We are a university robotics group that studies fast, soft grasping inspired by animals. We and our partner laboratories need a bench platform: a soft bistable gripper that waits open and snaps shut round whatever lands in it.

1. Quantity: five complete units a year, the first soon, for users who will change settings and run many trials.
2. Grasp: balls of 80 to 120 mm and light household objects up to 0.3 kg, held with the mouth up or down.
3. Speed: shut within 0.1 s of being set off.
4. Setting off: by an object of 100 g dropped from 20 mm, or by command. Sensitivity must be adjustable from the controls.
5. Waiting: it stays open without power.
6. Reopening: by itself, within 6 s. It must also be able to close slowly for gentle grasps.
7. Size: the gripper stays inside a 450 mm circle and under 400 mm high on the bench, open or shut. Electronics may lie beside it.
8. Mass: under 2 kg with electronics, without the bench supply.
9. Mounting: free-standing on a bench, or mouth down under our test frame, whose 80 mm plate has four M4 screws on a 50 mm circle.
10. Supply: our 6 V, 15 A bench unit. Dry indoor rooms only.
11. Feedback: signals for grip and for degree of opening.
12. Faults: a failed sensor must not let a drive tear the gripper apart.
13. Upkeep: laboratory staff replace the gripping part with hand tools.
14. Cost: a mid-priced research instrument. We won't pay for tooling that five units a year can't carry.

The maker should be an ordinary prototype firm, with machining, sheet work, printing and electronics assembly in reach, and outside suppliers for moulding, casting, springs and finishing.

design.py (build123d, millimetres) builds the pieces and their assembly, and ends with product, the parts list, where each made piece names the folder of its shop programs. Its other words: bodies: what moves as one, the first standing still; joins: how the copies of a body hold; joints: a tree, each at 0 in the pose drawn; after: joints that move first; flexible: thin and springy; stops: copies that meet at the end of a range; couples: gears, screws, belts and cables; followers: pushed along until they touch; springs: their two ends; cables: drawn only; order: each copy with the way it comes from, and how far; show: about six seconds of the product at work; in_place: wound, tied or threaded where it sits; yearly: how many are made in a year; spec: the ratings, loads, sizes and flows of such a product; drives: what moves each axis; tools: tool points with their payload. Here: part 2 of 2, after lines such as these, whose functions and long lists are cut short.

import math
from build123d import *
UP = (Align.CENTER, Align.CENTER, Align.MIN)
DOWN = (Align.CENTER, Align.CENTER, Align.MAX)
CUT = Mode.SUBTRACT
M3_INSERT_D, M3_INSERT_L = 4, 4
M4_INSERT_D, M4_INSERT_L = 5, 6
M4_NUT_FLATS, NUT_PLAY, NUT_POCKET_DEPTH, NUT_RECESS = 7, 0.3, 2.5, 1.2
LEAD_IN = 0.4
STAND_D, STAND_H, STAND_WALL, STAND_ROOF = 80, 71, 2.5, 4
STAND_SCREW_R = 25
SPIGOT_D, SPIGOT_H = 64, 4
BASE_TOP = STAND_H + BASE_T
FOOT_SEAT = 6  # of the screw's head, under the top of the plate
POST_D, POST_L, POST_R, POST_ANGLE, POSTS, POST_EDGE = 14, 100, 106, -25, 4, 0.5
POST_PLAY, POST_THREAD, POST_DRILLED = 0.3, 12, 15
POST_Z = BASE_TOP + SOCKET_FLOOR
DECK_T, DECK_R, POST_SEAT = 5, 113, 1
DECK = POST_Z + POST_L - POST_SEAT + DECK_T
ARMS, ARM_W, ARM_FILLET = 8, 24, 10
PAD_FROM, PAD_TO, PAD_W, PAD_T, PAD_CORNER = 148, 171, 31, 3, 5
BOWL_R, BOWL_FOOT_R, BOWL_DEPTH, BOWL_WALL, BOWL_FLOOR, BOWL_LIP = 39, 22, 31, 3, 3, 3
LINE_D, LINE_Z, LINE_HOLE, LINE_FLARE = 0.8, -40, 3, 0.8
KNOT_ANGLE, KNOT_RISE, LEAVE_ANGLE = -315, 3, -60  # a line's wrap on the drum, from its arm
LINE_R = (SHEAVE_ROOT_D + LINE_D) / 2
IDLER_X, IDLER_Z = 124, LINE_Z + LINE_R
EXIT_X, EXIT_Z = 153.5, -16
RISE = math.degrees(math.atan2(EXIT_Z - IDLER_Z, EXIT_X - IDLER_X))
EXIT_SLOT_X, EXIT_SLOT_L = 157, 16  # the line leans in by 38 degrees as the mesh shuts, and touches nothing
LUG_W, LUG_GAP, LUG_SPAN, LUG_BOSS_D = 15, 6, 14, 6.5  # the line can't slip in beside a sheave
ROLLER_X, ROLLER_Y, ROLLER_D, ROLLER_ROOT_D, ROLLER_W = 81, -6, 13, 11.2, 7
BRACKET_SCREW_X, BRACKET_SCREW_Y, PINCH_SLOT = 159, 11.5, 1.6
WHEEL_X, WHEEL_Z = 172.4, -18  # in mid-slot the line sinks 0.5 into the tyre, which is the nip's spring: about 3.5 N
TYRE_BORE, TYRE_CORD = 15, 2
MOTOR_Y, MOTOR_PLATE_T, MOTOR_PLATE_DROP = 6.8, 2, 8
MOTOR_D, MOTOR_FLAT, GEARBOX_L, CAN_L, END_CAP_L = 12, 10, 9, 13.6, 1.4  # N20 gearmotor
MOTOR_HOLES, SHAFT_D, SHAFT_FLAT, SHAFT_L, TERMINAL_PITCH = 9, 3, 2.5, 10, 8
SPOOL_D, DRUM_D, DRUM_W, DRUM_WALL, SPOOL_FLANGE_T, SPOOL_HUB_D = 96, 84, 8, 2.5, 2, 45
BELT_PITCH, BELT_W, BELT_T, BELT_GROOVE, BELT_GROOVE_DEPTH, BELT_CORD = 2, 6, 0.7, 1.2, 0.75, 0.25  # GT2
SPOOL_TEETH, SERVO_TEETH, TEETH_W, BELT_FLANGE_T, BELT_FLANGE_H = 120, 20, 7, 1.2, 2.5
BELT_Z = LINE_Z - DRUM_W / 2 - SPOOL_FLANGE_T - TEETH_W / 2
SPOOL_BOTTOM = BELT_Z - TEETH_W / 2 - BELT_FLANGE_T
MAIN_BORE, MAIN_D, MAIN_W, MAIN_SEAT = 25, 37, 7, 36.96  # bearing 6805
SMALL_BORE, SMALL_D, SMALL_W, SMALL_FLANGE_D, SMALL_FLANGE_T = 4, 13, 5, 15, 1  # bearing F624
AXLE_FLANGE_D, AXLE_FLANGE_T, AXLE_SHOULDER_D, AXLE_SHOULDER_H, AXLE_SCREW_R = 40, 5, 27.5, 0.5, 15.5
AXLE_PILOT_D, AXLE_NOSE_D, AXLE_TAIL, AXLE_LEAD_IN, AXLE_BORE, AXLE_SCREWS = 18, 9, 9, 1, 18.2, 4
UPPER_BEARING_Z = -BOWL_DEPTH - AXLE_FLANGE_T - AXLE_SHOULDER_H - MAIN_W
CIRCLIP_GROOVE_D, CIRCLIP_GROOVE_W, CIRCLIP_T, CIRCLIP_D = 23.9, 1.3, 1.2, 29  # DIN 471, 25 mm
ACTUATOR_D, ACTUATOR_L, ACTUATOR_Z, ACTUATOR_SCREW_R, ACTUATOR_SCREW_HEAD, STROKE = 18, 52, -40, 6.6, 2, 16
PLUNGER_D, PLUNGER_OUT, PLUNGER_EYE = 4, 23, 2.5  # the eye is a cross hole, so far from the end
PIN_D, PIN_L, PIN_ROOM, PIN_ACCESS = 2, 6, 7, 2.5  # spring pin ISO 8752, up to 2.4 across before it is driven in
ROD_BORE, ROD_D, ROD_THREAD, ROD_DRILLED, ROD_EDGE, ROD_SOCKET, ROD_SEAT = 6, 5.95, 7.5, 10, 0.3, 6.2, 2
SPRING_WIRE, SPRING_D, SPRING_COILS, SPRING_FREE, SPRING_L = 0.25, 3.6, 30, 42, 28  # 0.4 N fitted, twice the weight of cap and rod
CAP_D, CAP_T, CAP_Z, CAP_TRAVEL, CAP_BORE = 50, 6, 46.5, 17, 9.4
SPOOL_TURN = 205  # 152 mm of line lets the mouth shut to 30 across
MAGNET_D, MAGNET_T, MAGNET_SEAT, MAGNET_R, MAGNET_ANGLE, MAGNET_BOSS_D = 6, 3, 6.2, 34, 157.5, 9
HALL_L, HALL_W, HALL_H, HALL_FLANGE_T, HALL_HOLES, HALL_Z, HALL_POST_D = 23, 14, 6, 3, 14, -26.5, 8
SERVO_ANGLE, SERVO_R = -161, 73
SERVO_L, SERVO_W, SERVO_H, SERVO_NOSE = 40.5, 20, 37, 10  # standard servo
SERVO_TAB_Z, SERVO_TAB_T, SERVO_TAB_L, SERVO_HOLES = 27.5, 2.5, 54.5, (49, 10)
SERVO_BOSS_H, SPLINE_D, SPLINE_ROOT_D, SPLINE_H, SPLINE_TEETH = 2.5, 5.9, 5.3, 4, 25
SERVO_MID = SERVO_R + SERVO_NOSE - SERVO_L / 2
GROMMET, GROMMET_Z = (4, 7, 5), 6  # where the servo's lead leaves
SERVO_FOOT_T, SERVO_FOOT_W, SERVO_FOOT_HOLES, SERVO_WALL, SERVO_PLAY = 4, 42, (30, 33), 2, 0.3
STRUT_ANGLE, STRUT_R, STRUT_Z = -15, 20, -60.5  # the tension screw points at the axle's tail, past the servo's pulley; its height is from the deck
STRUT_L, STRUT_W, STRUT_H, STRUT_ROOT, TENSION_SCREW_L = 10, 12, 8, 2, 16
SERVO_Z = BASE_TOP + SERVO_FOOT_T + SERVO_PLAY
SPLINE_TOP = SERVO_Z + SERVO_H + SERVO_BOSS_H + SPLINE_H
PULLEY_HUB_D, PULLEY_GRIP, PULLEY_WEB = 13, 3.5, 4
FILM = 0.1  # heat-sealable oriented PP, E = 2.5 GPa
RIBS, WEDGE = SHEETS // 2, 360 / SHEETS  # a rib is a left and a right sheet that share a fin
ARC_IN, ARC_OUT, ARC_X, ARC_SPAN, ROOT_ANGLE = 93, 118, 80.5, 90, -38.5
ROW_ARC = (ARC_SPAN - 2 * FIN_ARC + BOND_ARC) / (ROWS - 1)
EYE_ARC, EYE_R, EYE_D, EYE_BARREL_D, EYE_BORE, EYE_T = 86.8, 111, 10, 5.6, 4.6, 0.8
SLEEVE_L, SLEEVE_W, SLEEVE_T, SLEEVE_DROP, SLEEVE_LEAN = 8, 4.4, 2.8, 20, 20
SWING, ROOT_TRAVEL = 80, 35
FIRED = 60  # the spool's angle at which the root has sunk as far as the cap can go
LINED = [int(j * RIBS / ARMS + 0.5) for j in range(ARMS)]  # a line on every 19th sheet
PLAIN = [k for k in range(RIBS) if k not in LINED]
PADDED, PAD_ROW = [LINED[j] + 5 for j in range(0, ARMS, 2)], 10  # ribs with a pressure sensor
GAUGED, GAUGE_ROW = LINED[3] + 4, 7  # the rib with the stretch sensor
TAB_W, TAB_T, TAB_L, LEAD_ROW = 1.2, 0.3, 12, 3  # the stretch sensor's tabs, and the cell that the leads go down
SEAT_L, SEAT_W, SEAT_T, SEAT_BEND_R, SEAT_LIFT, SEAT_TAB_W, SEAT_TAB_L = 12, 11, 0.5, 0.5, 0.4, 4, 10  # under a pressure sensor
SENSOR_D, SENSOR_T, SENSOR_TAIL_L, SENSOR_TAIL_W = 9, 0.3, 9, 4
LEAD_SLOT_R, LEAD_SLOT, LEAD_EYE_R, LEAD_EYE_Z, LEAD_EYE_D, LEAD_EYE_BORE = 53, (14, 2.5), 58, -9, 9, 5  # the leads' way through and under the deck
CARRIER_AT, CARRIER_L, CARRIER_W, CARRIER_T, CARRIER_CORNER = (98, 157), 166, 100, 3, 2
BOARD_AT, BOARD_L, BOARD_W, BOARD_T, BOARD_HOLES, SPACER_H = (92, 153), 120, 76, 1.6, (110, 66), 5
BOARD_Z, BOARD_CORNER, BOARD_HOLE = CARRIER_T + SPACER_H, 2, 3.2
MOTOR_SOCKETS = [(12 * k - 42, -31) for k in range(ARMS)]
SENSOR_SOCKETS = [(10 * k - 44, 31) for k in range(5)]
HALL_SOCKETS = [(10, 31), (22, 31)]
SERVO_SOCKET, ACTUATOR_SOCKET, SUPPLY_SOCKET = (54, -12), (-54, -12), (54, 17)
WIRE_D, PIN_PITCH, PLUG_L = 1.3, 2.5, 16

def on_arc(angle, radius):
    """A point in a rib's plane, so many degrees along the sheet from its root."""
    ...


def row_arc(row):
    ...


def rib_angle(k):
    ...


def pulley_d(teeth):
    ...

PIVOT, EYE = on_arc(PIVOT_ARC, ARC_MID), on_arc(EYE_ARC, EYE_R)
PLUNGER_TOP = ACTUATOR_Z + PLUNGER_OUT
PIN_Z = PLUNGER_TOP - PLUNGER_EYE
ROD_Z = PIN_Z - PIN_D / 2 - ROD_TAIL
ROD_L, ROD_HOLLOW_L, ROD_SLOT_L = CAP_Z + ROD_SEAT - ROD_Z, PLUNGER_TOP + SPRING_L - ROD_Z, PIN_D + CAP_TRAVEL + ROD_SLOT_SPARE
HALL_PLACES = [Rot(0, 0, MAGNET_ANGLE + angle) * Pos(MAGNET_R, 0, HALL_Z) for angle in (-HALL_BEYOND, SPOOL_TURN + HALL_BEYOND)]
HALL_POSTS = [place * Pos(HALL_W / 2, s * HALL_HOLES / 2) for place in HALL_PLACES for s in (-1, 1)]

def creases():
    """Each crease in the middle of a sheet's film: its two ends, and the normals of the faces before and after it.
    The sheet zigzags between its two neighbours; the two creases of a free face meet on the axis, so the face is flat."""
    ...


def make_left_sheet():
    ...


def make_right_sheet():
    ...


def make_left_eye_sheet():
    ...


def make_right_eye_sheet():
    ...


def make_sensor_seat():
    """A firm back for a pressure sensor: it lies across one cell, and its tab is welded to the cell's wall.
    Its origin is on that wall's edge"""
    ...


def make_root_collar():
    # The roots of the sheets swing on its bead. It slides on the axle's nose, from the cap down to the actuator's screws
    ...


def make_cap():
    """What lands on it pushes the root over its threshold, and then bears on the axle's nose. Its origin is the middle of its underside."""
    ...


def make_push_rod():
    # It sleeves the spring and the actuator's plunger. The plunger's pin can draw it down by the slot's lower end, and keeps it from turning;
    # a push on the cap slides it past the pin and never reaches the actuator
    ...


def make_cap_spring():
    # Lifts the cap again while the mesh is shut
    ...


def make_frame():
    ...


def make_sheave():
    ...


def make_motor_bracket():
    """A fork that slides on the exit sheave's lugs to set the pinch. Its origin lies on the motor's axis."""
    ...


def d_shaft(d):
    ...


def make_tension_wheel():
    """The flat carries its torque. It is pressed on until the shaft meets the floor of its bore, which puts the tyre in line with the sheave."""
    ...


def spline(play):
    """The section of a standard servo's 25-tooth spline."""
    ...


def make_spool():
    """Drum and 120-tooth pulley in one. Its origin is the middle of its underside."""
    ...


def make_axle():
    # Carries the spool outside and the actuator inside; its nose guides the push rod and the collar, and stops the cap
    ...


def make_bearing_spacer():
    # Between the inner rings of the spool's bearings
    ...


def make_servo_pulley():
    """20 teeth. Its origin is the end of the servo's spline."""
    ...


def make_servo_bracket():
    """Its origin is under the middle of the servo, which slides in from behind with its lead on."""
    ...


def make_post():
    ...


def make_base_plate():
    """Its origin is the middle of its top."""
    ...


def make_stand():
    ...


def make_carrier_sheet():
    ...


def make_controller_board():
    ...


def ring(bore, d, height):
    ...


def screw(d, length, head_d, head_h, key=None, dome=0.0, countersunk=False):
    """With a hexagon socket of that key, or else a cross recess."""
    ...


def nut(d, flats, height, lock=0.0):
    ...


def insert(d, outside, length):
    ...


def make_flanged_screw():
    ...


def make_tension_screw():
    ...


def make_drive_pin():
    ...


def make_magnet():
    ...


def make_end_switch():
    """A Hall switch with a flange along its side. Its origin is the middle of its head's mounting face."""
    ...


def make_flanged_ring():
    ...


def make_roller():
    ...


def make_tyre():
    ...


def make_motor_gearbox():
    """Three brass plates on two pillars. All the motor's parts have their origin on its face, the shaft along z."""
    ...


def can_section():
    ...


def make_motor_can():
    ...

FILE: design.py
def make_motor_end_cap():
    section = Pos(0, 0, -GEARBOX_L - CAN_L) * can_section()
    with BuildPart() as part:
        extrude(section, amount=-END_CAP_L)
        with Locations((0, 0, -GEARBOX_L - CAN_L - END_CAP_L)):
            Cylinder(2.5, 1.2, align=DOWN)
            with GridLocations(0, TERMINAL_PITCH, 1, 2):
                Box(1.5, 0.4, 2, align=DOWN)
    return part.part


def make_motor_shaft():
    flat = Pos(0, 0, 2) * d_shaft(SHAFT_D)
    with BuildPart() as part:
        with Locations((0, 0, -1.05)):
            Cylinder(SHAFT_D / 2, 3.05, align=UP)
            Cylinder(3.3, 1.2, align=DOWN)  # the last spur gear
            Cylinder(0.5, 5.3, align=DOWN)
        with Locations((0, 0, -1.05)):
            Cylinder(1.2, 4.3, align=DOWN)
        extrude(flat, amount=SHAFT_L - 2)
    return part.part


def make_servo_case():
    """Its origin is under its middle."""
    output = SERVO_R - SERVO_MID
    with BuildPart() as part:
        with BuildSketch():
            RectangleRounded(SERVO_L, SERVO_W, 1.5)
        extrude(amount=SERVO_H)
        with BuildSketch(Plane.XY.offset(SERVO_TAB_Z)):
            RectangleRounded(SERVO_TAB_L, SERVO_W - 2, 1.5)
            with GridLocations(*SERVO_HOLES, 2, 2):
                Circle(2, mode=CUT)
        extrude(amount=SERVO_TAB_T)
        with Locations((-SERVO_L / 2, 0, GROMMET_Z)):
            Box(*GROMMET, align=(Align.MAX, Align.CENTER, Align.CENTER))
        with Locations((output, 0, SERVO_H)):
            Cylinder(7, SERVO_BOSS_H, align=UP)
            Cylinder(3.03, SERVO_BOSS_H, align=UP, mode=CUT)
            Cylinder(3.03, 5, align=DOWN, mode=CUT)
            with Locations((0, 0, -5)):
                Cylinder(8, 3.1, align=DOWN, mode=CUT)
    return part.part


def make_servo_output():
    """Its origin is the end of its spline."""
    teeth = spline(0)
    with BuildPart() as part:
        extrude(teeth, amount=-SPLINE_H)
        with Locations((0, 0, -SPLINE_H)):
            Cylinder(3, SERVO_BOSS_H + 5.05, align=DOWN)
            with Locations((0, 0, -SERVO_BOSS_H - 5.05)):
                Cylinder(7.5, 3, align=DOWN)
        Cylinder(3 / 2, 6, align=DOWN, mode=CUT)
    return part.part


def make_belt():
    """The belt's back, on the tips of both pulleys; its teeth are left out"""
    large, small = pulley_d(SPOOL_TEETH) / 2, pulley_d(SERVO_TEETH) / 2
    lean = math.degrees(math.acos((large - small) / SERVO_R))
    with BuildPart() as part:
        with BuildSketch():
            for out, mode in ((BELT_T, Mode.ADD), (0, CUT)):
                with BuildLine():
                    a = CenterArc((0, 0), large + out, lean, 360 - 2 * lean)
                    b = CenterArc((SERVO_R, 0), small + out, -lean, 2 * lean)
                    Line(a @ 1, b @ 0)
                    Line(b @ 1, a @ 0)
                make_face(mode=mode)
        extrude(amount=BELT_W / 2, both=True)
    return part.part


def make_actuator_case():
    """Its origin is the middle of its face."""
    with BuildPart() as part:
        Cylinder(ACTUATOR_D / 2, ACTUATOR_L, align=DOWN)
        chamfer(part.edges().filter_by(GeomType.CIRCLE), LEAD_IN)
        Cylinder(PLUNGER_D / 2 + 0.03, 7, align=DOWN, mode=CUT)
        with Locations((0, 0, -7)):
            Box(9.1, 9.1, STROKE + 4, align=DOWN, mode=CUT)
        with PolarLocations(ACTUATOR_SCREW_R, 2):
            Cylinder(1, 5.5, align=DOWN, mode=CUT)
    return part.part


def make_actuator_plunger():
    with BuildPart() as part:
        with Locations((0, 0, -7)):
            Box(9, 9, 4, align=DOWN)
            Cylinder(PLUNGER_D / 2, 7 + PLUNGER_OUT, align=UP)
        with Locations(Plane.XZ * Location((0, PLUNGER_OUT - PLUNGER_EYE))):
            Cylinder(PIN_D / 2, 2 * PLUNGER_D, mode=CUT)
    return part.part


def make_circlip():
    with BuildPart() as part:
        with BuildSketch():
            Circle(CIRCLIP_D / 2)
            with Locations((CIRCLIP_D / 2 - 0.5, 0)):
                RectangleRounded(4.4, 10, 1.5)
                with GridLocations(0, 6, 1, 2):
                    Circle(1, mode=CUT)
            Circle(CIRCLIP_GROOVE_D / 2, mode=CUT)
            Rectangle(CIRCLIP_D, 2, align=(Align.MIN, Align.CENTER), mode=CUT)
        extrude(amount=-CIRCLIP_T)
    return part.part


def make_eyelet():
    """Its origin is the middle of the fin."""
    with BuildPart() as part:
        with Locations((0, 0, FILM)):
            Cylinder(EYE_D / 2, EYE_T, align=UP)
        fillet(part.edges().sort_by(Axis.Z)[-1], 0.6)
        Cylinder(EYE_BARREL_D / 2, 2 * (FILM + EYE_T))
        Cylinder(EYE_BORE / 2, 2 * (FILM + EYE_T), mode=CUT)
    return part.part


def make_eyelet_washer():
    with BuildPart() as part:
        with Locations((0, 0, -FILM)):
            Cylinder(EYE_D / 2, EYE_T, align=DOWN)
        fillet(part.edges().sort_by(Axis.Z)[0], 0.6)
        Cylinder(EYE_BARREL_D / 2, 2 * (FILM + EYE_T), mode=CUT)
    return part.part


def make_line_sleeve():
    with BuildPart() as part:
        with BuildSketch():
            SlotOverall(SLEEVE_W, SLEEVE_T, rotation=90)
            SlotOverall(2 * LINE_D + 0.4, LINE_D + 0.2, rotation=90, mode=CUT)
        extrude(amount=SLEEVE_L / 2, both=True)
    return part.part


def make_jumper_plug():
    with BuildPart() as part:
        Box(5.2, 2.6, PLUG_L)
        with Locations((0, 0, PLUG_L / 2), (0, 0, -PLUG_L / 2)), GridLocations(PIN_PITCH, 0, 2, 1):
            Box(1.6, 1.6, 2, mode=CUT)
    return part.part


def make_pressure_sensor():
    """A film pad with a flat tail. Its origin is under the pad's middle"""
    with BuildPart() as part:
        with BuildSketch():
            Circle(SENSOR_D / 2)
            Rectangle(SENSOR_TAIL_L, SENSOR_TAIL_W, align=(Align.MIN, Align.CENTER))
        extrude(amount=SENSOR_T)
    return part.part


def make_stretch_sensor():
    """A strip stretched across one cell, its ends fast to the cell's walls. Its origin is the rib's inner edge"""
    edge, lean = on_arc(row_arc(GAUGE_ROW), ARC_IN), Rot(0, -ROOT_ANGLE - row_arc(GAUGE_ROW), 0)
    with BuildPart() as part:
        with Locations(lean * Pos(0, 0, 0.5)):
            Box(4, 2 * edge.X * math.tan(math.radians(WEDGE)), TAB_T, align=UP)
        with Locations(*[Pos(-edge) * Rot(0, 0, s * WEDGE) * Pos(edge) * lean * Pos(0, -s * (FILM + TAB_T / 2), 0.5 + TAB_T / 2) for s in (-1, 1)]):
            Box(TAB_W, TAB_T, TAB_L, align=DOWN)
    return part.part


# ---------------------------------------------------------------- places


def on_wall(row):
    """On the left sheet's free face that ends at this row: the middle of its inner edge, with y into the rib's own cell and z out of the mesh."""
    (start, _), _, normal = creases()[2 * row - 1]
    normal *= math.copysign(1, normal.Y)
    middle = row_arc(row) - ROW_ARC / 2
    edge, inward = on_arc(middle, ARC_IN), on_arc(middle, 0) - on_arc(middle, 1)
    edge += Vector(0, ((start - edge).dot(normal) + FILM / 2) / normal.Y, 0)
    up = (inward - normal * inward.dot(normal)).normalized()
    return Plane(edge, x_dir=up.cross(normal), z_dir=up).location


ON_DECK = Pos(0, 0, DECK)
ACROSS = Rot(90, 0, 0)  # z points clockwise round the frame
OVER = Rot(180, 0, 0)
ARM_AT = [ON_DECK * Rot(0, 0, k * 360 / ARMS) for k in range(ARMS)]
RIB_AT = [ON_DECK * Rot(0, 0, rib_angle(k)) for k in range(RIBS)]
POST_AT = [Rot(0, 0, POST_ANGLE + k * 360 / POSTS) * Pos(POST_R, 0) for k in range(POSTS)]
SHEAVE_AT = [arm * Pos(x, 0, z) * ACROSS for x, z in ((EXIT_X, EXIT_Z), (IDLER_X, IDLER_Z)) for arm in ARM_AT]
ROLLER_AT = [arm * Pos(ROLLER_X, ROLLER_Y, LINE_Z) * OVER for arm in ARM_AT]
BOLT_AT = SHEAVE_AT + ROLLER_AT
NUT_AT = [place * OVER * Pos(0, 0, LUG_SPAN / 2 - NUT_RECESS) for place in SHEAVE_AT] + [place * OVER * Pos(0, 0, LUG_SPAN / 2) * Rot(0, 0, 30) for place in ROLLER_AT]
WHEEL_AT = [arm * Pos(WHEEL_X, 0, WHEEL_Z) * ACROSS for arm in ARM_AT]
MOTOR_AT = [wheel * Pos(0, 0, -MOTOR_Y) for wheel in WHEEL_AT]
BRACKET_SCREW_AT = [arm * Pos(BRACKET_SCREW_X, y) for arm in ARM_AT for y in (-BRACKET_SCREW_Y, BRACKET_SCREW_Y)]
SERVO_AT = Rot(0, 0, SERVO_ANGLE) * Pos(SERVO_MID, 0)
SPLINE_AT = Rot(0, 0, SERVO_ANGLE) * Pos(SERVO_R, 0, SPLINE_TOP)
SERVO_FOOT_AT = [SERVO_AT * hole for hole in GridLocations(*SERVO_FOOT_HOLES, 2, 2)]
SERVO_TAB_AT = [SERVO_AT * hole * Pos(0, 0, SERVO_Z + SERVO_TAB_Z) for hole in GridLocations(*SERVO_HOLES, 2, 2)]
STRUT_AT = ON_DECK * Rot(0, 0, SERVO_ANGLE + STRUT_ANGLE) * Pos(0, 0, STRUT_Z) * Rot(0, 90, 0)  # z points away from the axle
STAND_SCREW_AT = [hole * Pos(0, 0, STAND_H - SPIGOT_H) * OVER for hole in PolarLocations(STAND_SCREW_R, 4, 45)]
BOARD_SCREW_AT = [Pos(*BOARD_AT) * hole for hole in GridLocations(*BOARD_HOLES, 2, 2)]
EYE_AT = [RIB_AT[k] * Pos(EYE) * ACROSS for k in LINED]
SLEEVE_AT = [RIB_AT[k] * Pos(EYE) * Rot(0, SLEEVE_LEAN, 0) * Pos(0, 0, -SLEEVE_DROP) for k in LINED]
SEAT_AT = [RIB_AT[k] * on_wall(PAD_ROW) for k in PADDED]
PAD_AT = [seat * Pos(0, (SEAT_W + SEAT_BEND_R + SEAT_T) / 2, SEAT_LIFT + SEAT_T) for seat in SEAT_AT]
HALL_AT = [ON_DECK * place for place in HALL_PLACES]
GAUGE_AT = RIB_AT[GAUGED] * Pos(on_arc(row_arc(GAUGE_ROW), ARC_IN))
PLUG_AT = [Plane((18, -110, 102), x_dir=(1, 0, 0), z_dir=(0, 0.4, -1)).location, Plane((114, -90, 84), x_dir=(0, 1, 0), z_dir=(-1, 0, -0.2)).location]


def point(place, x=0, y=0, z=0):
    return [round(v, 3) for v in (place * Pos(x, y, z)).position]


def way(place, x=0, y=0, z=1):
    return [round(v, 5) for v in (place * Pos(x, y, z)).position - place.position]


if __name__ == "__main__":
    left, right, left_eye, right_eye = make_left_sheet(), make_right_sheet(), make_left_eye_sheet(), make_right_eye_sheet()
    post, sheave, bracket, wheel, tyre, roller = make_post(), make_sheave(), make_motor_bracket(), make_tension_wheel(), make_tyre(), make_roller()
    gearbox, can, end_cap, shaft = make_motor_gearbox(), make_motor_can(), make_motor_end_cap(), make_motor_shaft()
    eyelet, eye_washer, sleeve, plug, pad = make_eyelet(), make_eyelet_washer(), make_line_sleeve(), make_jumper_plug(), make_pressure_sensor()
    small_inner, small_outer, roller_inner = ring(SMALL_BORE, 6.9, SMALL_W), make_flanged_ring(), ring(SMALL_BORE, 6.9, ROLLER_W)
    main_inner, main_outer = ring(MAIN_BORE, 28.8, MAIN_W), ring(28.9, MAIN_D, MAIN_W)
    seat, end_switch, flanged_screw = make_sensor_seat(), make_end_switch(), make_flanged_screw()
    bolt, m4_nut, m3_nut = screw(4, 20, 8, 3.1, dome=1.8), nut(4, M4_NUT_FLATS, 3.2, lock=1.8), nut(3, 5.5, 2.4)
    post_screw, foot_screw, stand_screw = screw(4, 12, 8.96, 2.48, 2.5, countersunk=True), screw(4, 16, 7, 4, 3), screw(4, 10, 7, 4, 3)
    button_screw, cap_screw, motor_screw = screw(3, 8, 5.7, 1.65, 2, 1.4), screw(3, 8, 5.5, 3, 2.5), screw(1.6, 4, 3.2, 1.3, dome=0.7)
    actuator_screw, sunk_screw, spacer = screw(2, 16, 3.8, ACTUATOR_SCREW_HEAD, 1.5), screw(3, 12, 6.72, 1.86, 2, countersunk=True), ring(3.2, 6, SPACER_H)
    m3_insert, m4_insert = insert(3, M3_INSERT_D, M3_INSERT_L), insert(4, M4_INSERT_D, M4_INSERT_L)
    assembly = Compound(children=[
        Pos(0, 0, 0) * make_stand(),  # Stand-1
        Pos(0, 0, BASE_TOP) * make_base_plate(),  # Base plate-1
        *[place * Pos(0, 0, STAND_ROOF) * stand_screw for place in STAND_SCREW_AT],  # Stand screw
        *[place * m4_insert for place in STAND_SCREW_AT],  # M4 insert
        *[place * Pos(0, 0, POST_Z) * post for place in POST_AT],  # Post
        *[place * Pos(0, 0, BASE_TOP - FOOT_SEAT) * OVER * foot_screw for place in POST_AT],  # Foot screw
        *[place * ON_DECK * post_screw for place in POST_AT],  # Post screw
        ON_DECK * make_frame(),  # Frame-1
        *[place * sheave for place in SHEAVE_AT],  # Sheave
        *[place * Pos(0, 0, -SMALL_W / 2) * small_outer for place in SHEAVE_AT],  # Sheave bearing outer ring
        *[place * Pos(0, 0, -SMALL_W / 2) * small_inner for place in SHEAVE_AT],  # Sheave bearing inner ring
        *[place * roller for place in ROLLER_AT],  # Guide roller
        *[place * Pos(0, 0, -ROLLER_W / 2) * roller_inner for place in ROLLER_AT],  # Guide roller inner ring
        *[place * Pos(0, 0, LUG_SPAN / 2) * bolt for place in BOLT_AT],  # Pulley bolt
        *[place * m4_nut for place in NUT_AT],  # Pulley nut
        *[arm * Pos(WHEEL_X, 0, WHEEL_Z) * bracket for arm in ARM_AT],  # Motor bracket
        *[place * Pos(0, 0, -PAD_T) * m3_insert for place in BRACKET_SCREW_AT],  # M3 insert
        *[place * flanged_screw for place in BRACKET_SCREW_AT],  # Bracket screw
        *[place * gearbox for place in MOTOR_AT],  # Motor gearbox
        *[place * can for place in MOTOR_AT],  # Motor can
        *[place * end_cap for place in MOTOR_AT],  # Motor end cap
        *[place * shaft for place in MOTOR_AT],  # Motor shaft
        *[place * Pos(0, s * MOTOR_HOLES / 2, MOTOR_PLATE_T) * motor_screw for place in MOTOR_AT for s in (-1, 1)],  # Motor screw
        *[place * wheel for place in WHEEL_AT],  # Tension wheel
        *[place * tyre for place in WHEEL_AT],  # Tyre
        ON_DECK * make_axle(),  # Axle-1
        *[ON_DECK * hole * Pos(0, 0, BOWL_FLOOR - BOWL_DEPTH) * cap_screw for hole in PolarLocations(AXLE_SCREW_R, AXLE_SCREWS, 45)],  # Axle screw
        ON_DECK * Pos(0, 0, SPOOL_BOTTOM) * make_spool(),  # Spool-1
        *[ON_DECK * Pos(0, 0, z) * main_outer for z in (SPOOL_BOTTOM, UPPER_BEARING_Z)],  # Spool bearing outer ring
        *[ON_DECK * Pos(0, 0, z) * main_inner for z in (SPOOL_BOTTOM, UPPER_BEARING_Z)],  # Spool bearing inner ring
        ON_DECK * Pos(0, 0, SPOOL_BOTTOM + MAIN_W) * make_bearing_spacer(),  # Bearing spacer-1
        ON_DECK * Pos(0, 0, SPOOL_BOTTOM) * make_circlip(),  # Circlip-1
        SERVO_AT * Pos(0, 0, BASE_TOP) * make_servo_bracket(),  # Servo bracket-1
        *[place * Pos(0, 0, BASE_TOP + SERVO_FOOT_T) * m3_insert for place in SERVO_FOOT_AT],  # M3 insert
        *[place * Pos(0, 0, STAND_H) * OVER * flanged_screw for place in SERVO_FOOT_AT],  # Servo foot screw
        *[place * m3_insert for place in SERVO_TAB_AT],  # M3 insert
        *[place * Pos(0, 0, SERVO_TAB_T) * button_screw for place in SERVO_TAB_AT],  # Servo screw
        SERVO_AT * Pos(0, 0, SERVO_Z) * make_servo_case(),  # Servo case-1
        SPLINE_AT * make_servo_output(),  # Servo output-1
        SPLINE_AT * make_servo_pulley(),  # Servo pulley-1
        SPLINE_AT * Pos(0, 0, PULLEY_WEB) * cap_screw,  # Horn screw-1
        ON_DECK * Rot(0, 0, SERVO_ANGLE) * Pos(0, 0, BELT_Z) * make_belt(),  # Belt-1
        ON_DECK * Rot(0, 0, MAGNET_ANGLE) * Pos(MAGNET_R, 0, LINE_Z + DRUM_W / 2 + SPOOL_FLANGE_T - MAGNET_T) * make_magnet(),  # Magnet-1
        *[place * end_switch for place in HALL_AT],  # End switch
        *[ON_DECK * place * OVER * m3_insert for place in HALL_POSTS],  # M3 insert
        *[ON_DECK * place * OVER * Pos(0, 0, HALL_FLANGE_T) * button_screw for place in HALL_POSTS],  # Switch screw
        STRUT_AT * Pos(0, 0, STRUT_R) * OVER * m3_insert,  # M3 insert-29
        STRUT_AT * Pos(0, 0, MAIN_BORE / 2 + TENSION_SCREW_L) * make_tension_screw(),  # Tension screw-1
        ON_DECK * Pos(0, 0, ACTUATOR_Z) * make_actuator_case(),  # Actuator case-1
        ON_DECK * Pos(0, 0, ACTUATOR_Z) * make_actuator_plunger(),  # Actuator plunger-1
        *[ON_DECK * hole * Pos(0, 0, BOWL_FLOOR - BOWL_DEPTH) * actuator_screw for hole in PolarLocations(ACTUATOR_SCREW_R, 2)],  # Actuator screw
        ON_DECK * Pos(0, 0, ROD_Z) * make_push_rod(),  # Push rod-1
        ON_DECK * Pos(0, PIN_L / 2, PIN_Z) * ACROSS * make_drive_pin(),  # Drive pin-1
        ON_DECK * Pos(0, 0, PLUNGER_TOP) * make_cap_spring(),  # Cap spring-1
        ON_DECK * Pos(0, 0, CAP_Z) * make_cap(),  # Cap-1
        ON_DECK * Pos(0, 0, CAP_Z + CAP_T) * screw(3, 10, 6.72, 1.86, 2, countersunk=True),  # Cap screw-1
        ON_DECK * Pos(0, 0, PIVOT.Z) * make_root_collar(),  # Root collar-1
        *[RIB_AT[k] * left for k in PLAIN],  # Left sheet
        *[RIB_AT[k] * right for k in PLAIN],  # Right sheet
        *[RIB_AT[k] * left_eye for k in LINED],  # Left eye sheet
        *[RIB_AT[k] * right_eye for k in LINED],  # Right eye sheet
        *[place * eyelet for place in EYE_AT],  # Eyelet
        *[place * eye_washer for place in EYE_AT],  # Eyelet washer
        *[place * sleeve for place in SLEEVE_AT],  # Line sleeve
        *[place * seat for place in SEAT_AT],  # Sensor seat
        *[place * pad for place in PAD_AT],  # Pressure sensor
        GAUGE_AT * make_stretch_sensor(),  # Stretch sensor-1
        *[place * plug for place in PLUG_AT],  # Jumper plug
        Pos(*CARRIER_AT) * make_carrier_sheet(),  # Carrier sheet-1
        Pos(*BOARD_AT, BOARD_Z) * make_controller_board(),  # Controller board-1
        *[place * OVER * sunk_screw for place in BOARD_SCREW_AT],  # Board screw
        *[place * Pos(0, 0, CARRIER_T) * spacer for place in BOARD_SCREW_AT],  # Board spacer
        *[place * Pos(0, 0, BOARD_Z + BOARD_T) * m3_nut for place in BOARD_SCREW_AT],  # Board nut
    ])


# ---------------------------------------------------------------- product


def copies(name, count, first=1):
    return [f"{name}-{k}" for k in range(first, first + count)]


def sheet_of(hand, k):
    return f"{hand} eye sheet-{LINED.index(k) + 1}" if k in LINED else f"{hand} sheet-{PLAIN.index(k) + 1}"


def rib_copies(k):
    fittings = [f"{name}-{LINED.index(k) + 1}" for name in ("Eyelet", "Eyelet washer", "Line sleeve")] if k in LINED else []
    sensors = [f"{name}-{PADDED.index(k) + 1}" for name in ("Sensor seat", "Pressure sensor")] if k in PADDED else ["Stretch sensor-1"] if k == GAUGED else []
    return [sheet_of("Left", k), sheet_of("Right", k), *fittings, *sensors]


def made(folder, material, finish, **more):
    return {"folder": folder, "material": material, "finish": finish, **more}


def thread(d, pitch, start, end, male=False):
    return {"male": male, "d": d, "pitch": pitch, "from": start, "to": end}


def hinge(name, place, on="frame", **more):
    return {"name": name, "type": "hinge", "on": on, "moves": name, "at": point(place), "axis": way(place), **more}


def put(names, direction=(0, 0, 1), travel=30):
    return {"put": [names] if isinstance(names, str) else names, "from": list(direction), "travel": travel}


def group(name, first, *steps):
    return {"group": name, "steps": [{"put": [first] if isinstance(first, str) else first}, *steps]}


def cable(d, finish, stops):
    """Through stops, each a point on the frame or (body, point) or (body, point, direction)."""
    stops = [stop if isinstance(stop[0], str) else ("frame", stop) for stop in stops]
    points = [Vector(*stop[1]) for stop in stops]
    legs = [(b - a).normalized() for a, b in zip(points, points[1:])]
    ways = [(a + b).normalized() for a, b in zip([legs[0], *legs], [*legs, legs[-1]])]
    return {"d": d, "finish": finish, "through": [[stop[0], list(stop[1]), list(stop[2]) if len(stop) > 2 else [round(v, 3) for v in w]] for stop, w in zip(stops, ways)]}


def line(j):
    """From its knot in the drum, round roller and sheaves, and up through the arm to the eyelet.
    All eight are crimped to one length, with the spool on its stop and the mesh latched open, and keep 3 mm of slack."""
    arm, body = ARM_AT[j], f"rib {LINED[j] + 1}"
    drum, turns = (DRUM_D + LINE_D) / 2, []
    for angle in range(KNOT_ANGLE, LEAVE_ANGLE + 1, 15):
        place = arm * Rot(0, 0, angle) * Pos(drum, 0, LINE_Z + KNOT_RISE - LINE_D * (angle - KNOT_ANGLE) * ARMS / 360)
        turns.append(("spool" if angle == KNOT_ANGLE else "frame", point(place), way(place, 0, 1, 0)))
    rounds = [arm * Pos(ROLLER_X, ROLLER_Y, LINE_Z) * Rot(0, 0, a) * Pos(0, -ROLLER_Y) for a in (30, 0)]
    rounds += [arm * Pos(x, 0, z) * Rot(0, -a, 0) * Pos(0, 0, -LINE_R) for x, z, a in ((IDLER_X, IDLER_Z, 0), (IDLER_X, IDLER_Z, RISE), (EXIT_X, EXIT_Z, RISE), (EXIT_X, EXIT_Z, 90))]
    return cable(LINE_D, "white plastic", [
        *turns, *[("frame", point(place), way(place, 1, 0, 0)) for place in rounds],
        ("frame", point(arm, EXIT_SLOT_X + 2, 0, -PAD_T / 2), way(arm, -0.6, 0, 0.8)),
        (body, point(SLEEVE_AT[j], 0, 0, -SLEEVE_L / 2), way(SLEEVE_AT[j])),
        (body, point(SLEEVE_AT[j], 0, 0, SLEEVE_L / 2), way(SLEEVE_AT[j])),
        (body, point(EYE_AT[j], -1, -4, 2.5), way(SLEEVE_AT[j])),
        (body, point(EYE_AT[j], -0.4, -1.2, 0), way(EYE_AT[j], 0, 0, -1)),
        (body, point(EYE_AT[j], -1, -4, -2.5), way(SLEEVE_AT[j], 0, 0, -1)),
        (body, point(SLEEVE_AT[j], 0, 0, SLEEVE_L / 2), way(SLEEVE_AT[j], 0, 0, -1))])


def socket(at, dx=0, dy=0):
    """The last stop of a wire: down into its plug on the board."""
    return ("frame", [BOARD_AT[0] + at[0] + dx, BOARD_AT[1] + at[1] + dy, BOARD_Z + BOARD_T + 3], [0, 0, -1])


def shifted(points, by):
    return [[a + b for a, b in zip(p, by)] for p in points]


def wires(colours, starts, route, ends):
    """Wires side by side, each from its own start to its own end."""
    return [cable(WIRE_D, colour, [start, *shifted(route, (0, 0, WIRE_D * ((len(colours) - 1) / 2 - i))), end]) for i, (colour, start, end) in enumerate(zip(colours, starts, ends))]


def motor_pins(at):
    return [socket(MOTOR_SOCKETS[at], s * PIN_PITCH / 2) for s in (1, -1)]


def servo_pins(at):
    return [socket(at, 0, s * PIN_PITCH) for s in (1, 0, -1)]


def plug_pins(n, end):
    return [("frame", point(PLUG_AT[n], s * PIN_PITCH / 2, 0, end * PLUG_L / 2), way(PLUG_AT[n])) for s in (1, -1)]


def motor_lead(j, sleeve, colours, route, ends):
    """Two wires from the motor's terminals, in grey sleeving as far as the next arm."""
    motor, end = MOTOR_AT[j], -GEARBOX_L - CAN_L - END_CAP_L - 2
    mouth = point(motor, 0, 0, end - 7)
    sleeve = [mouth, *(sleeve or [point(ARM_AT[j], *p) for p in ((166, 62, -26), (148, 90, -28))])]
    return [cable(4, "#6e6a70 rubber", sleeve), *wires(colours, [point(motor, 0, s * TERMINAL_PITCH / 2, end) for s in (1, -1)], [*sleeve, *route], ends)]


def sensor_lead(k, row, arms, at):
    """A fine twin wire: along the rib, down a cell near the root, through the deck into a loop that the rib's swing takes up,
    and by the eyes under those arms to the back post."""
    rib, body = RIB_AT[k], f"rib {k + 1}"
    down = way(rib, *(on_arc(row_arc(LEAD_ROW), 1) - on_arc(row_arc(LEAD_ROW), 0)))
    turn = 1 if rib_angle(k) < 45 or rib_angle(k) > 225 else -1
    along = [(body, point(rib, *on_arc(row_arc(r), ARC_IN - 1.2))) for r in range(row, LEAD_ROW, -1)]
    if k in PADDED:
        along[:3] = [(body, point(PAD_AT[PADDED.index(k)], SENSOR_TAIL_L, 0, SENSOR_T))]
    cell = [(body, point(rib, *on_arc(row_arc(LEAD_ROW), r)), down) for r in (ARC_IN + 2, ARC_OUT)]
    loop = [("frame", point(rib, LEAD_SLOT_R - 3, 0, -DECK_T), [0, 0, -1]), point(rib, LEAD_SLOT_R, 8 * turn, -24)]
    eyes = [("frame", point(ARM_AT[j], LEAD_EYE_R + 0.7 * (at - 2), 0, LEAD_EYE_Z + 1.2), way(ARM_AT[j], 0, turn, 0)) for j in arms]
    drop = shifted([[38, 66, 164], [46, 80, 125], [50, 86, 88], [60, 110, 79], [66, 165, 50]], (0.8 * at, 0, 0))
    return cable(0.7, "white plastic", [*along, *cell, *loop, *eyes, *drop, socket(SENSOR_SOCKETS[at])])


def switch_lead(n, arm):
    """A three-core lead from an end switch, by the eye under that arm to the back post."""
    turn = 1 if n else -1
    start = ("frame", point(HALL_AT[n], 0, turn * HALL_L / 2, -HALL_H / 2), way(HALL_AT[n], 0, turn, 0))
    eye = ("frame", point(ARM_AT[arm], LEAD_EYE_R, 0, LEAD_EYE_Z - 1), way(ARM_AT[arm], 0, turn, 0))
    drop = shifted([[38, 66, 161], [46, 80, 125], [50, 86, 88], [64, 110, 79], [96, 170, 50]], (6 + 2 * n, -2, 0))
    return cable(2, BLACK, [start, point(HALL_AT[n], 7, turn * (HALL_L / 2 + 12), 2), eye, *drop, socket(HALL_SOCKETS[n])])


def paid_out(angle):
    """The spool at that angle, and every wheel and idler that the lines run over turned with it."""
    wheel, idler, roller = (round(angle * (DRUM_D + LINE_D) / d) for d in (TYRE_BORE + 2 * TYRE_CORD, 2 * LINE_R, ROLLER_ROOT_D + LINE_D))
    move = {"spool": angle}
    for n in NUMBERS:
        move |= {f"wheel {n}": -wheel, f"sheave {ARMS + n}": idler, f"roller {n}": roller}
    return move


CREAM, FROSTED, STEEL = "#efe8d2 plastic", "#e6e2d8 translucent plastic", "zinc steel"
GEARMOTOR = "N20 gear motor 6 V, 150 rpm"
SERVO = "continuous-rotation standard servo 6 V, 1 N m, 60 rpm, metal gears"
ACTUATOR = "micro linear servo actuator 6 V, 16 mm stroke, 40 N, 30 mm/s"
SMALL_BEARING = "F624ZZ flanged ball bearing 4 x 13 x 5"
FLANGED_SCREW = {"bought": "flanged button head screw ISO 7380-2 M3 x 8", "finish": STEEL, "grams": 0.6, "threads": [thread(3, 0.5, [0, 0, 0], [0, 0, -8], male=True)]}
RED, ORANGE, YELLOW, GREEN, BLUE, PURPLE, BROWN, BLACK = (f"#{c} plastic" for c in "c0392b d9772a e0b030 4fc3a1 1f5fb0 5a3d99 6b3a22 1a1a1a".split())
NUMBERS = range(1, ARMS + 1)

product = {
    "name": "Soft bistable mesh gripper",

    "yearly": 5,
    "pieces": {
        "Stand": made("stand", "PA12", "#b8a78c plastic"),
        "Base plate": made("base_plate", "PA12", "#f1ede2 plastic"),
        "Post": made("post", "aluminium 6061-T6", "polished aluminium", threads=[thread(4, 0.7, [0, 0, 0], [0, 0, POST_THREAD]), thread(4, 0.7, [0, 0, POST_L], [0, 0, POST_L - POST_THREAD])]),
        "Frame": made("frame", "PA12", CREAM),
        "Sheave": made("sheave", "aluminium 6061-T6", "aluminium"),
        "Motor bracket": made("motor_bracket", "PA12", CREAM),
        "Tension wheel": made("tension_wheel", "PA12", "#f4611c plastic"),
        "Axle": made("axle", "aluminium 6061-T6", "aluminium"),
        "Bearing spacer": made("bearing_spacer", "aluminium 6061-T6", "aluminium"),
        "Spool": made("spool", "PA12", CREAM),
        "Servo bracket": made("servo_bracket", "PA12", CREAM),
        "Servo pulley": made("servo_pulley", "resin", CREAM),
        "Push rod": made("push_rod", "stainless steel 303", "stainless steel", threads=[thread(3, 0.5, [0, 0, ROD_L], [0, 0, ROD_L - ROD_THREAD])]),
        "Cap spring": made("cap_spring", "stainless steel 304", "stainless steel"),
        "Cap": made("cap", "PA12", CREAM),
        "Root collar": made("root_collar", "PA12", CREAM),
        "Left sheet": made("left_sheet", "PP", FROSTED, flexible=True),
        "Right sheet": made("right_sheet", "PP", FROSTED, flexible=True),
        "Left eye sheet": made("left_eye_sheet", "PP", FROSTED, flexible=True),
        "Right eye sheet": made("right_eye_sheet", "PP", FROSTED, flexible=True),
        "Sensor seat": made("sensor_seat", "PP", FROSTED, flexible=True),
        "Carrier sheet": made("carrier_sheet", "MDF", "MDF"),
        "Controller board": made("controller_board", "FR4", "white"),
        "Motor gearbox": {"bought": GEARMOTOR, "finish": "brass", "grams": 3, "threads": [thread(1.6, 0.35, [0, y, 0], [0, y, -1]) for y in (-MOTOR_HOLES / 2, MOTOR_HOLES / 2)]},
        "Motor can": {"bought": GEARMOTOR, "finish": STEEL, "grams": 5.5},
        "Motor end cap": {"bought": GEARMOTOR, "finish": "#6f6c3c plastic", "grams": 0.5},
        "Motor shaft": {"bought": GEARMOTOR, "finish": "steel", "grams": 1},
        "Tyre": {"bought": "NBR O-ring 14 x 2, 50 Shore A, stretched on to 15", "finish": "black rubber", "material": "rubber", "grams": 0.2},
        "Servo case": {"bought": SERVO, "finish": "#a8642a paint", "grams": 52},
        "Servo output": {"bought": SERVO, "finish": "brass", "grams": 5, "threads": [thread(3, 0.5, [0, 0, 0], [0, 0, -6])]},
        "Belt": {"bought": "GT2 toothed belt, closed, 300 x 6", "finish": "black rubber", "material": "rubber", "grams": 3},
        "Actuator case": {"bought": ACTUATOR, "finish": "black plastic", "grams": 24, "threads": [thread(2, 0.4, [x, 0, 0], [x, 0, -5.5]) for x in (-ACTUATOR_SCREW_R, ACTUATOR_SCREW_R)]},
        "Actuator plunger": {"bought": ACTUATOR, "finish": "steel", "grams": 6},
        "Drive pin": {"bought": "slotted spring pin ISO 8752 2 x 6", "finish": "blackened steel", "material": "spring steel", "grams": 0.1},
        "Magnet": {"bought": "MAGNET 6x3"},
        "End switch": {"bought": "Hall switch 5 V, open collector, flange mount 23 x 14 x 6", "finish": "black plastic", "grams": 3},
        "Spool bearing outer ring": {"bought": "BEARING 6805"},
        "Spool bearing inner ring": {"bought": "BEARING 6805"},
        "Sheave bearing outer ring": {"bought": SMALL_BEARING, "finish": "steel", "grams": 2.6},
        "Sheave bearing inner ring": {"bought": SMALL_BEARING, "finish": "steel", "grams": 0.7},
        "Guide roller": {"bought": "U624ZZ grooved ball bearing 4 x 13 x 7", "finish": "steel", "grams": 3.5},
        "Guide roller inner ring": {"bought": "U624ZZ grooved ball bearing 4 x 13 x 7", "finish": "steel", "grams": 1.2},
        "Circlip": {"bought": "circlip DIN 471, 25 x 1.2", "finish": "blackened steel", "material": "spring steel", "grams": 2, "flexible": True},
        "Eyelet": {"bought": "eyelet 4.6 mm, nickel-plated brass", "finish": "nickel", "grams": 0.3},
        "Eyelet washer": {"bought": "washer for a 4.6 mm eyelet", "finish": "nickel", "grams": 0.2},
        "Line sleeve": {"bought": "aluminium crimp sleeve for 0.8 mm line", "finish": "aluminium", "grams": 0.2},
        "Pressure sensor": {"bought": "resistive film pressure sensor 9 mm", "finish": FROSTED, "grams": 0.1, "flexible": True},
        "Stretch sensor": {"bought": "carbon nanotube stretch sensor strip", "finish": "grey rubber", "grams": 0.1, "flexible": True},
        "Jumper plug": {"bought": "2-way jumper plug and socket, 2.54 mm", "finish": "black plastic", "grams": 0.5},
        "Stand screw": {"bought": "ISO4762 M4x10"},
        "Foot screw": {"bought": "ISO4762 M4x16"},
        "Post screw": {"bought": "ISO10642 M4x12", "finish": STEEL},
        "Pulley bolt": {"bought": "ISO7045 M4x20", "finish": STEEL},
        "Pulley nut": {"bought": "ISO10511 M4"},
        "Bracket screw": FLANGED_SCREW,
        "Motor screw": {"bought": "ISO7045 M1.6x4", "finish": STEEL},
        "Axle screw": {"bought": "ISO4762 M3x8"},
        "Actuator screw": {"bought": "ISO4762 M2x16"},
        "Servo screw": {"bought": "ISO7380 M3x8", "finish": STEEL},
        "Servo foot screw": FLANGED_SCREW,
        "Tension screw": {"bought": "ISO4026 M3x16"},
        "Switch screw": {"bought": "ISO7380 M3x8", "finish": STEEL},
        "Horn screw": {"bought": "ISO4762 M3x8"},
        "Cap screw": {"bought": "ISO10642 M3x10", "finish": STEEL},
        "Board screw": {"bought": "ISO10642 M3x12"},
        "Board spacer": {"bought": "nylon spacer 3.2 x 6 x 5", "finish": "white plastic", "material": "PA6", "grams": 0.1},
        "Board nut": {"bought": "ISO4032 M3"},
        "M3 insert": {"bought": "INSERT M3x4"},
        "M4 insert": {"bought": "INSERT M4x6"},
    },
    "bodies": {
        "frame": ["Stand-1", "Base plate-1", "Frame-1"],
        "spool": ["Spool-1", "Magnet-1", *copies("Spool bearing outer ring", 2)],
        "servo": ["Servo output-1", "Servo pulley-1", "Horn screw-1"],
        "trigger": ["Actuator plunger-1", "Drive pin-1", "Cap spring-1"],
        "cap": ["Push rod-1", "Cap-1", "Cap screw-1"],
        "root": ["Root collar-1"],
        **{f"wheel {n}": [f"Motor shaft-{n}", f"Tension wheel-{n}", f"Tyre-{n}"] for n in NUMBERS},
        **{f"sheave {n}": [f"Sheave-{n}", f"Sheave bearing outer ring-{n}"] for n in range(1, 2 * ARMS + 1)},
        **{f"roller {n}": [f"Guide roller-{n}"] for n in NUMBERS},
        **{f"rib {k + 1}": rib_copies(k) for k in range(RIBS)},
    },
    "joins": [
        *[[sheet_of("Left", k), sheet_of("Right", k), "weld"] for k in range(RIBS)],
        *[[f"Eyelet washer-{n}", f"Eyelet-{n}", "crimp"] for n in NUMBERS],
        *[[f"Sensor seat-{n + 1}", sheet_of("Left", k), "weld"] for n, k in enumerate(PADDED)],
        # Each pad, and each of the strip's tabs, is held by a scrap of the film, heat-welded over it
        *[[f"Pressure sensor-{n + 1}", f"Sensor seat-{n + 1}", "weld"] for n in range(len(PADDED))],
        *[["Stretch sensor-1", sheet_of(hand, GAUGED), "weld"] for hand in ("Left", "Right")],
        *[[f"Sheave bearing outer ring-{n}", f"Sheave-{n}", "press"] for n in range(1, 2 * ARMS + 1)],
        *[[name, "Spool-1", "press"] for name in copies("Spool bearing outer ring", 2)],
        *[[f"Tension wheel-{n}", f"Motor shaft-{n}", "press"] for n in NUMBERS],
        # The knurled inserts are melted in, not pressed cold
        *[[f"M3 insert-{2 * n - i}", f"Motor bracket-{n}", "press"] for n in NUMBERS for i in (0, 1)],
        *[[name, "Base plate-1", "press"] for name in copies("M4 insert", 4)],
        *[[name, "Servo bracket-1", "press"] for name in (*copies("M3 insert", 8, 17), "M3 insert-29")],
        *[[name, "Frame-1", "press"] for name in copies("M3 insert", 4, 25)],
        ["Circlip-1", "Axle-1", "snap"],
        ["Drive pin-1", "Actuator plunger-1", "press"],
        ["Magnet-1", "Spool-1", "glue"],
        # Threadlocker on the horn screw, the tension screw, the motor screws and the cap's screw
    ],
    "joints": [
        # An end switch halts the spool at each end and homes it after a power cut; behind each, a stop takes the servo's whole torque off the lines
        hinge("spool", ON_DECK * Pos(0, 0, LINE_Z - DRUM_W / 2), range=[0, SPOOL_TURN]),
        hinge("servo", SPLINE_AT),
        # Cap and trigger push the root ahead of them, so both need line paid out; the root then runs on alone
        {"name": "trigger", "type": "slide", "on": "frame", "moves": "trigger", "at": point(ON_DECK, z=ACTUATOR_Z), "axis": [0, 0, -1], "range": [0, STROKE], "after": {"spool": FIRED}},
        {"name": "cap", "type": "slide", "on": "trigger", "moves": "cap", "at": point(ON_DECK, z=PIN_Z), "axis": [0, 0, -1], "range": [0, CAP_TRAVEL], "after": {"spool": FIRED}},
        {"name": "root", "type": "slide", "on": "frame", "moves": "root", "at": point(ON_DECK, z=PIVOT.Z), "axis": [0, 0, -1], "range": [0, ROOT_TRAVEL]},
        *[hinge(f"wheel {n + 1}", place) for n, place in enumerate(WHEEL_AT)],
        *[hinge(f"sheave {n + 1}", place) for n, place in enumerate(SHEAVE_AT)],
        *[hinge(f"roller {n + 1}", place) for n, place in enumerate(ROLLER_AT)],
        *[hinge(f"rib {k + 1}", place * Pos(PIVOT) * ACROSS, on="root", range=[0, SWING]) for k, place in enumerate(RIB_AT)],
    ],
    "stops": [
        *[{"joint": "spool", "at": at, "between": ["Spool-1", "Frame-1"]} for at in (0, SPOOL_TURN)],
        {"joint": "cap", "at": 0, "between": ["Push rod-1", "Drive pin-1"]},
        {"joint": "cap", "at": CAP_TRAVEL, "between": ["Cap-1", "Axle-1"]},
    ],
    "springs": [{"copy": "Cap spring-1", "from": ["trigger", point(ON_DECK, z=PLUNGER_TOP)], "to": ["cap", point(ON_DECK, z=PLUNGER_TOP + SPRING_L)]}],
    "drives": [
        {"joint": "spool", "by": ["Servo case-1", "Servo output-1"], "rated": 1.8, "peak": 5.4, "speed": 60},
        {"joint": "trigger", "by": ["Actuator case-1", "Actuator plunger-1"], "rated": 25, "peak": 40, "speed": 30},
        *[{"joint": f"wheel {n}", "by": [f"Motor can-{n}", f"Motor shaft-{n}"], "rated": 0.05, "peak": 0.2, "speed": 900} for n in NUMBERS],
    ],
    "couples": [
        {"follows": "servo", "drive": "spool", "between": ["Servo pulley-1", "Spool-1"], "belt": "Belt-1"},
        # This is the slow grasp, in which the film's spring keeps the lines taut. They only pull, and not at an even ratio;
        # paid out beforehand, they leave the latched mesh armed, and it snaps shut in 80 ms
        *[{"follows": f"rib {k + 1}", "drive": "spool", "ratio": SWING / SPOOL_TURN, "cable": True} for k in LINED],
        # The line lies in its groove between tyre and sheave. The wheels turn with the spool both ways, a tenth ahead of it when paying out
        # and a tenth behind when winding in, and slip on the line at about 2 N
        *[{"follows": f"sheave {n}", "drive": f"wheel {n}", "between": [f"Sheave-{n}", f"Tyre-{n}"], "friction": True} for n in NUMBERS],
    ],
    # Open, the mesh holds 1.5 J and presses on the deck and the cap, 7.7 degrees past its threshold: 7.6 mm of the cap's way, 6 N or 25 mJ fire it.
    "followers": [
        {"joint": "root", "between": ["Left eye sheet-1", "Frame-1"], "toward": 1},
        *[{"joint": f"rib {k + 1}", "between": [sheet_of("Left", k), "Frame-1"], "toward": -1} for k in PLAIN],
    ],
    # The whole mesh holds the load, with 0.9 N m of closing moment when shut: a ball pulls out at 10 N, and at 4 N from relaxed film with no friction.
    "tools": [{"on": "Root collar-1", "at": point(ON_DECK, z=CAP_Z + CAP_T + 40), "payload_kg": 0.3}],
    # Supply: 6 V, 15 A from a bench unit to J1, through the fuse F1 (7.5 A), Q1, which blocks a reversed supply, and the switch SW1, which cuts all the drives
    # +6V, 5.8 A in all: servo (2 A stalled) through F2 (2.5 A) on J2, pulsed by the Arduino's D10; actuator (1 A) through F3 (1.5 A) on J3, pulsed by D11;
    #      behind F2 and F3, the electronic fuses U2 and U3 cut off after 0.1 s above 1 A (servo) and 0.5 A (actuator);
    #      tensioners (0.35 A each) through F11 to F18 (0.5 A) on J11 to J18, ramped up and chopped by Q2 (D5), reversed by K1 (D4)
    # +5V: 70 mA from U1 for the Arduino, the spool's end switches (J4 and J5, D2 and D3), the fire button SW2 (D7),
    #      four pressure sensors and the stretch sensor (J21 to J25, A0 to A4), which report the grip and the opening;
    #      a Schottky diode ahead of U1 keeps the Arduino's USB from feeding the drives while the supply is off
    "cables": [
        *[line(j) for j in range(ARMS)],
        *motor_lead(0, None, (BLUE, PURPLE), [[146, 108, 95]], motor_pins(7)),
        *motor_lead(1, None, (GREEN, YELLOW), [[40, 160, 95], [58, 128, 50]], motor_pins(1)),
        *motor_lead(2, None, (RED, BLUE), [[-70, 150, 110], [10, 140, 65]], motor_pins(0)),
        *motor_lead(3, None, (RED, BLACK), [[-150, 15, 120], [-80, 20, 88], [20, 50, 81], [68, 98, 81]], motor_pins(2)),
        *motor_lead(4, [[-163, -52, 158], [-140, -66, 148]], (PURPLE, "white plastic"), [[-102, -64, 119], [-62, -58, 91], [-5, -30, 80], [40, 30, 80], [80, 88, 81]], motor_pins(3)),
        *motor_lead(5, [[-78, -152, 151], [-57, -157, 146], [-38, -154, 149], [-23, -148, 157]], (YELLOW, ORANGE), [[-8, -150, 141], [10, -122, 122]], plug_pins(0, -1)),
        *wires((YELLOW, ORANGE), plug_pins(0, 1), [[27, -97, 93], [49, -60, 98], [85, 10, 94], [98, 75, 82]], motor_pins(4)),
        *motor_lead(6, [[60, -160, 161], [77, -142, 160]], (BLUE, GREEN), [[92, -134, 134], [112, -115, 118], [138, -96, 93]], plug_pins(1, -1)),
        *wires((RED, BROWN), plug_pins(1, 1), [[84, -92, 86], [53, -85, 112], [56, -60, 118], [76, -15, 112], [112, 65, 86]], motor_pins(5)),
        *motor_lead(7, [[152, -70, 150], [150, -36, 148]], (GREEN, BLUE), [[146, -10, 125], [138, 60, 85]], motor_pins(6)),
        *wires((BROWN, RED, ORANGE), [point(SERVO_AT, -SERVO_L / 2 - GROMMET[0], 0, SERVO_Z + GROMMET_Z + s * WIRE_D) for s in (1, 0, -1)],
               [point(SERVO_AT, -SERVO_L / 2 - 12, 0, SERVO_Z + GROMMET_Z), [-12, -30, 86], [14, -38, 85], [55, -34, 82], [90, -24, 81], [116, -8, 79], [134, 25, 52], [146, 115, 42]], servo_pins(SERVO_SOCKET)),
        *wires(("white plastic", RED, BLACK), [("frame", point(ON_DECK, 0, s * WIRE_D, ACTUATOR_Z - ACTUATOR_L), [0, 0.5, -1]) for s in (1, 0, -1)],
               [[0, 20, 79], [8, 70, 79], [14, 118, 78], [30, 138, 45]], servo_pins(ACTUATOR_SOCKET)),
        sensor_lead(PADDED[0], PAD_ROW, [1], 4),
        sensor_lead(PADDED[1], PAD_ROW, [2], 0),
        sensor_lead(PADDED[2], PAD_ROW, [4, 3, 2], 2),
        sensor_lead(PADDED[3], PAD_ROW, [7, 0, 1], 3),
        sensor_lead(GAUGED, GAUGE_ROW, [3, 2], 1),
        switch_lead(0, 2),
        switch_lead(1, 1),
        *[cable(2, colour, [("frame", [BOARD_AT[0] + SUPPLY_SOCKET[0] + 4, BOARD_AT[1] + SUPPLY_SOCKET[1] + 2.5 * s, BOARD_Z + BOARD_T + 4], [1, 0, 0]), [190, 176 + s, 36], [227, 182 + s, 40], [267, 176 + s, 28]]) for s, colour in ((1, BLUE), (-1, "white plastic"))],
    ],
    "order": [
        group("servo", "Servo bracket-1", put(copies("M3 insert", 8, 17)), put("M3 insert-29", way(STRUT_AT, z=-1)),
              put(["Servo case-1", "Servo output-1"], way(SERVO_AT, 0, -1, 0), 35),
              put(copies("Servo screw", 4)), put("Servo pulley-1"), put("Horn screw-1")),
        group("trigger", "Axle-1", put(["Actuator case-1", "Actuator plunger-1"], (0, 0, -1), 60), put(copies("Actuator screw", 2), travel=80),
              put("Cap spring-1", travel=50), put("Push rod-1", travel=60), put("Drive pin-1", (0, -1, 0), 25)),
        # The lines are knotted into the drum before it goes on the axle
        group("spool", "Spool-1", put("Magnet-1"), put(["Spool bearing outer ring-1", "Spool bearing inner ring-1"], (0, 0, -1)), put("Bearing spacer-1"), put(["Spool bearing outer ring-2", "Spool bearing inner ring-2"])),
        *[group(f"sheave {n + 1}", f"Sheave-{n + 1}", put([f"Sheave bearing outer ring-{n + 1}", f"Sheave bearing inner ring-{n + 1}"], way(place))) for n, place in enumerate(SHEAVE_AT)],
        *[group(f"wheel {n + 1}", f"Tension wheel-{n + 1}", put(f"Tyre-{n + 1}", way(place))) for n, place in enumerate(WHEEL_AT)],
        *[group(f"tensioner {n + 1}", f"Motor bracket-{n + 1}", put(copies("M3 insert", 2, 2 * n + 1)),
                put([f"Motor {name}-{n + 1}" for name in ("gearbox", "can", "end cap", "shaft")], way(place, z=-1)),
                put(copies("Motor screw", 2, 2 * n + 1), way(place)), put(f"@wheel {n + 1}", way(place))) for n, place in enumerate(WHEEL_AT)],
        group("head", "Frame-1",
              put(copies("M3 insert", 4, 25), (0, 0, -1)), put(copies("End switch", 2), (0, 0, -1)), put(copies("Switch screw", 4), (0, 0, -1)),
              *[put(f"@sheave {n + 1}", (0, 0, -1), 40) for n in range(2 * ARMS)],
              *[put([f"Guide roller-{n + 1}", f"Guide roller inner ring-{n + 1}"], way(arm, 0, 1, 0), 15) for n, arm in enumerate(ARM_AT)],
              *[put(f"Pulley nut-{2 * ARMS + n + 1}", way(arm, 0, 1, 0), 15) for n, arm in enumerate(ARM_AT)],
              *[put(f"Pulley nut-{n + 1}", way(place, z=-1), 10) for n, place in enumerate(SHEAVE_AT)],
              # Each bolt is run into its lock nut until the fork's bosses just meet the inner ring
              *[put(f"Pulley bolt-{n + 1}", way(place), 22) for n, place in enumerate(BOLT_AT)],
              *[put(f"@tensioner {n + 1}", way(arm, 1, 0, 0)) for n, arm in enumerate(ARM_AT)],
              put(copies("Bracket screw", 2 * ARMS)),
              put("@trigger", (0, 0, -1), 100), put(copies("Axle screw", 4), travel=40),
              put("@spool", (0, 0, -1), 70), put("Circlip-1", (0, 0, -1), 50)),
        # The flat sheets are welded one by one to a stack in a pin jig, which is then fanned round the collar, hooked on its bead and welded shut
        group("mesh", "Root collar-1",
              *[put([sheet_of(hand, k) for k in range(RIBS)], (0, 0, -1), 70) for hand in ("Left", "Right")],
              *[put(f"{name}-{n + 1}", way(place, z=s), 4) for n, place in enumerate(EYE_AT) for name, s in (("Eyelet", 1), ("Eyelet washer", -1))],
              *[put(f"{name}-{n + 1}", way(place), 15) for n, place in enumerate(SEAT_AT) for name in ("Sensor seat", "Pressure sensor")], put("Stretch sensor-1")),
        group("electronics", "Carrier sheet-1", put(copies("Board screw", 4), (0, 0, -1)), put(copies("Board spacer", 4)), put("Controller board-1"), put(copies("Board nut", 4))),
        {"put": ["Base plate-1"]}, put(copies("M4 insert", 4), (0, 0, -1)),
        put(copies("Post", POSTS)), put(copies("Foot screw", POSTS), (0, 0, -1)),
        put("@servo"), put("@head", travel=100), put(copies("Post screw", POSTS)),
        # With the servo's bracket pushed in, the closed belt passes under the actuator and over both pulleys;
        # the tension screw then drives the bracket out until the belt pulls with 20 N, and the foot screws are tightened from below
        {"put": ["Belt-1"], "in_place": "wound"}, put(copies("Servo foot screw", 4), (0, 0, -1)), put("Tension screw-1", way(STRUT_AT)),
        put("Stand-1", (0, 0, -1)), put(copies("Stand screw", 4), (0, 0, -1), 80),
        put("@mesh", travel=70), put("Cap-1"), put("Cap screw-1"),
        {"put": copies("Line sleeve", ARMS), "in_place": "threaded"},
        put("@electronics", (0, 1, 0), 60),
        put(copies("Jumper plug", 2), (0, -1, 0), 40),
    ],
    "show": [
        {"move": {"trigger": STROKE, **paid_out(FIRED)}, "seconds": 1},
        {"move": paid_out(SPOOL_TURN), "seconds": 2.5},
        {"move": paid_out(FIRED), "seconds": 2.5},
        {"move": {"trigger": 0, **paid_out(0)}, "seconds": 1},
    ],
    "spec": {"grams": 1750, "volts": 6},
}
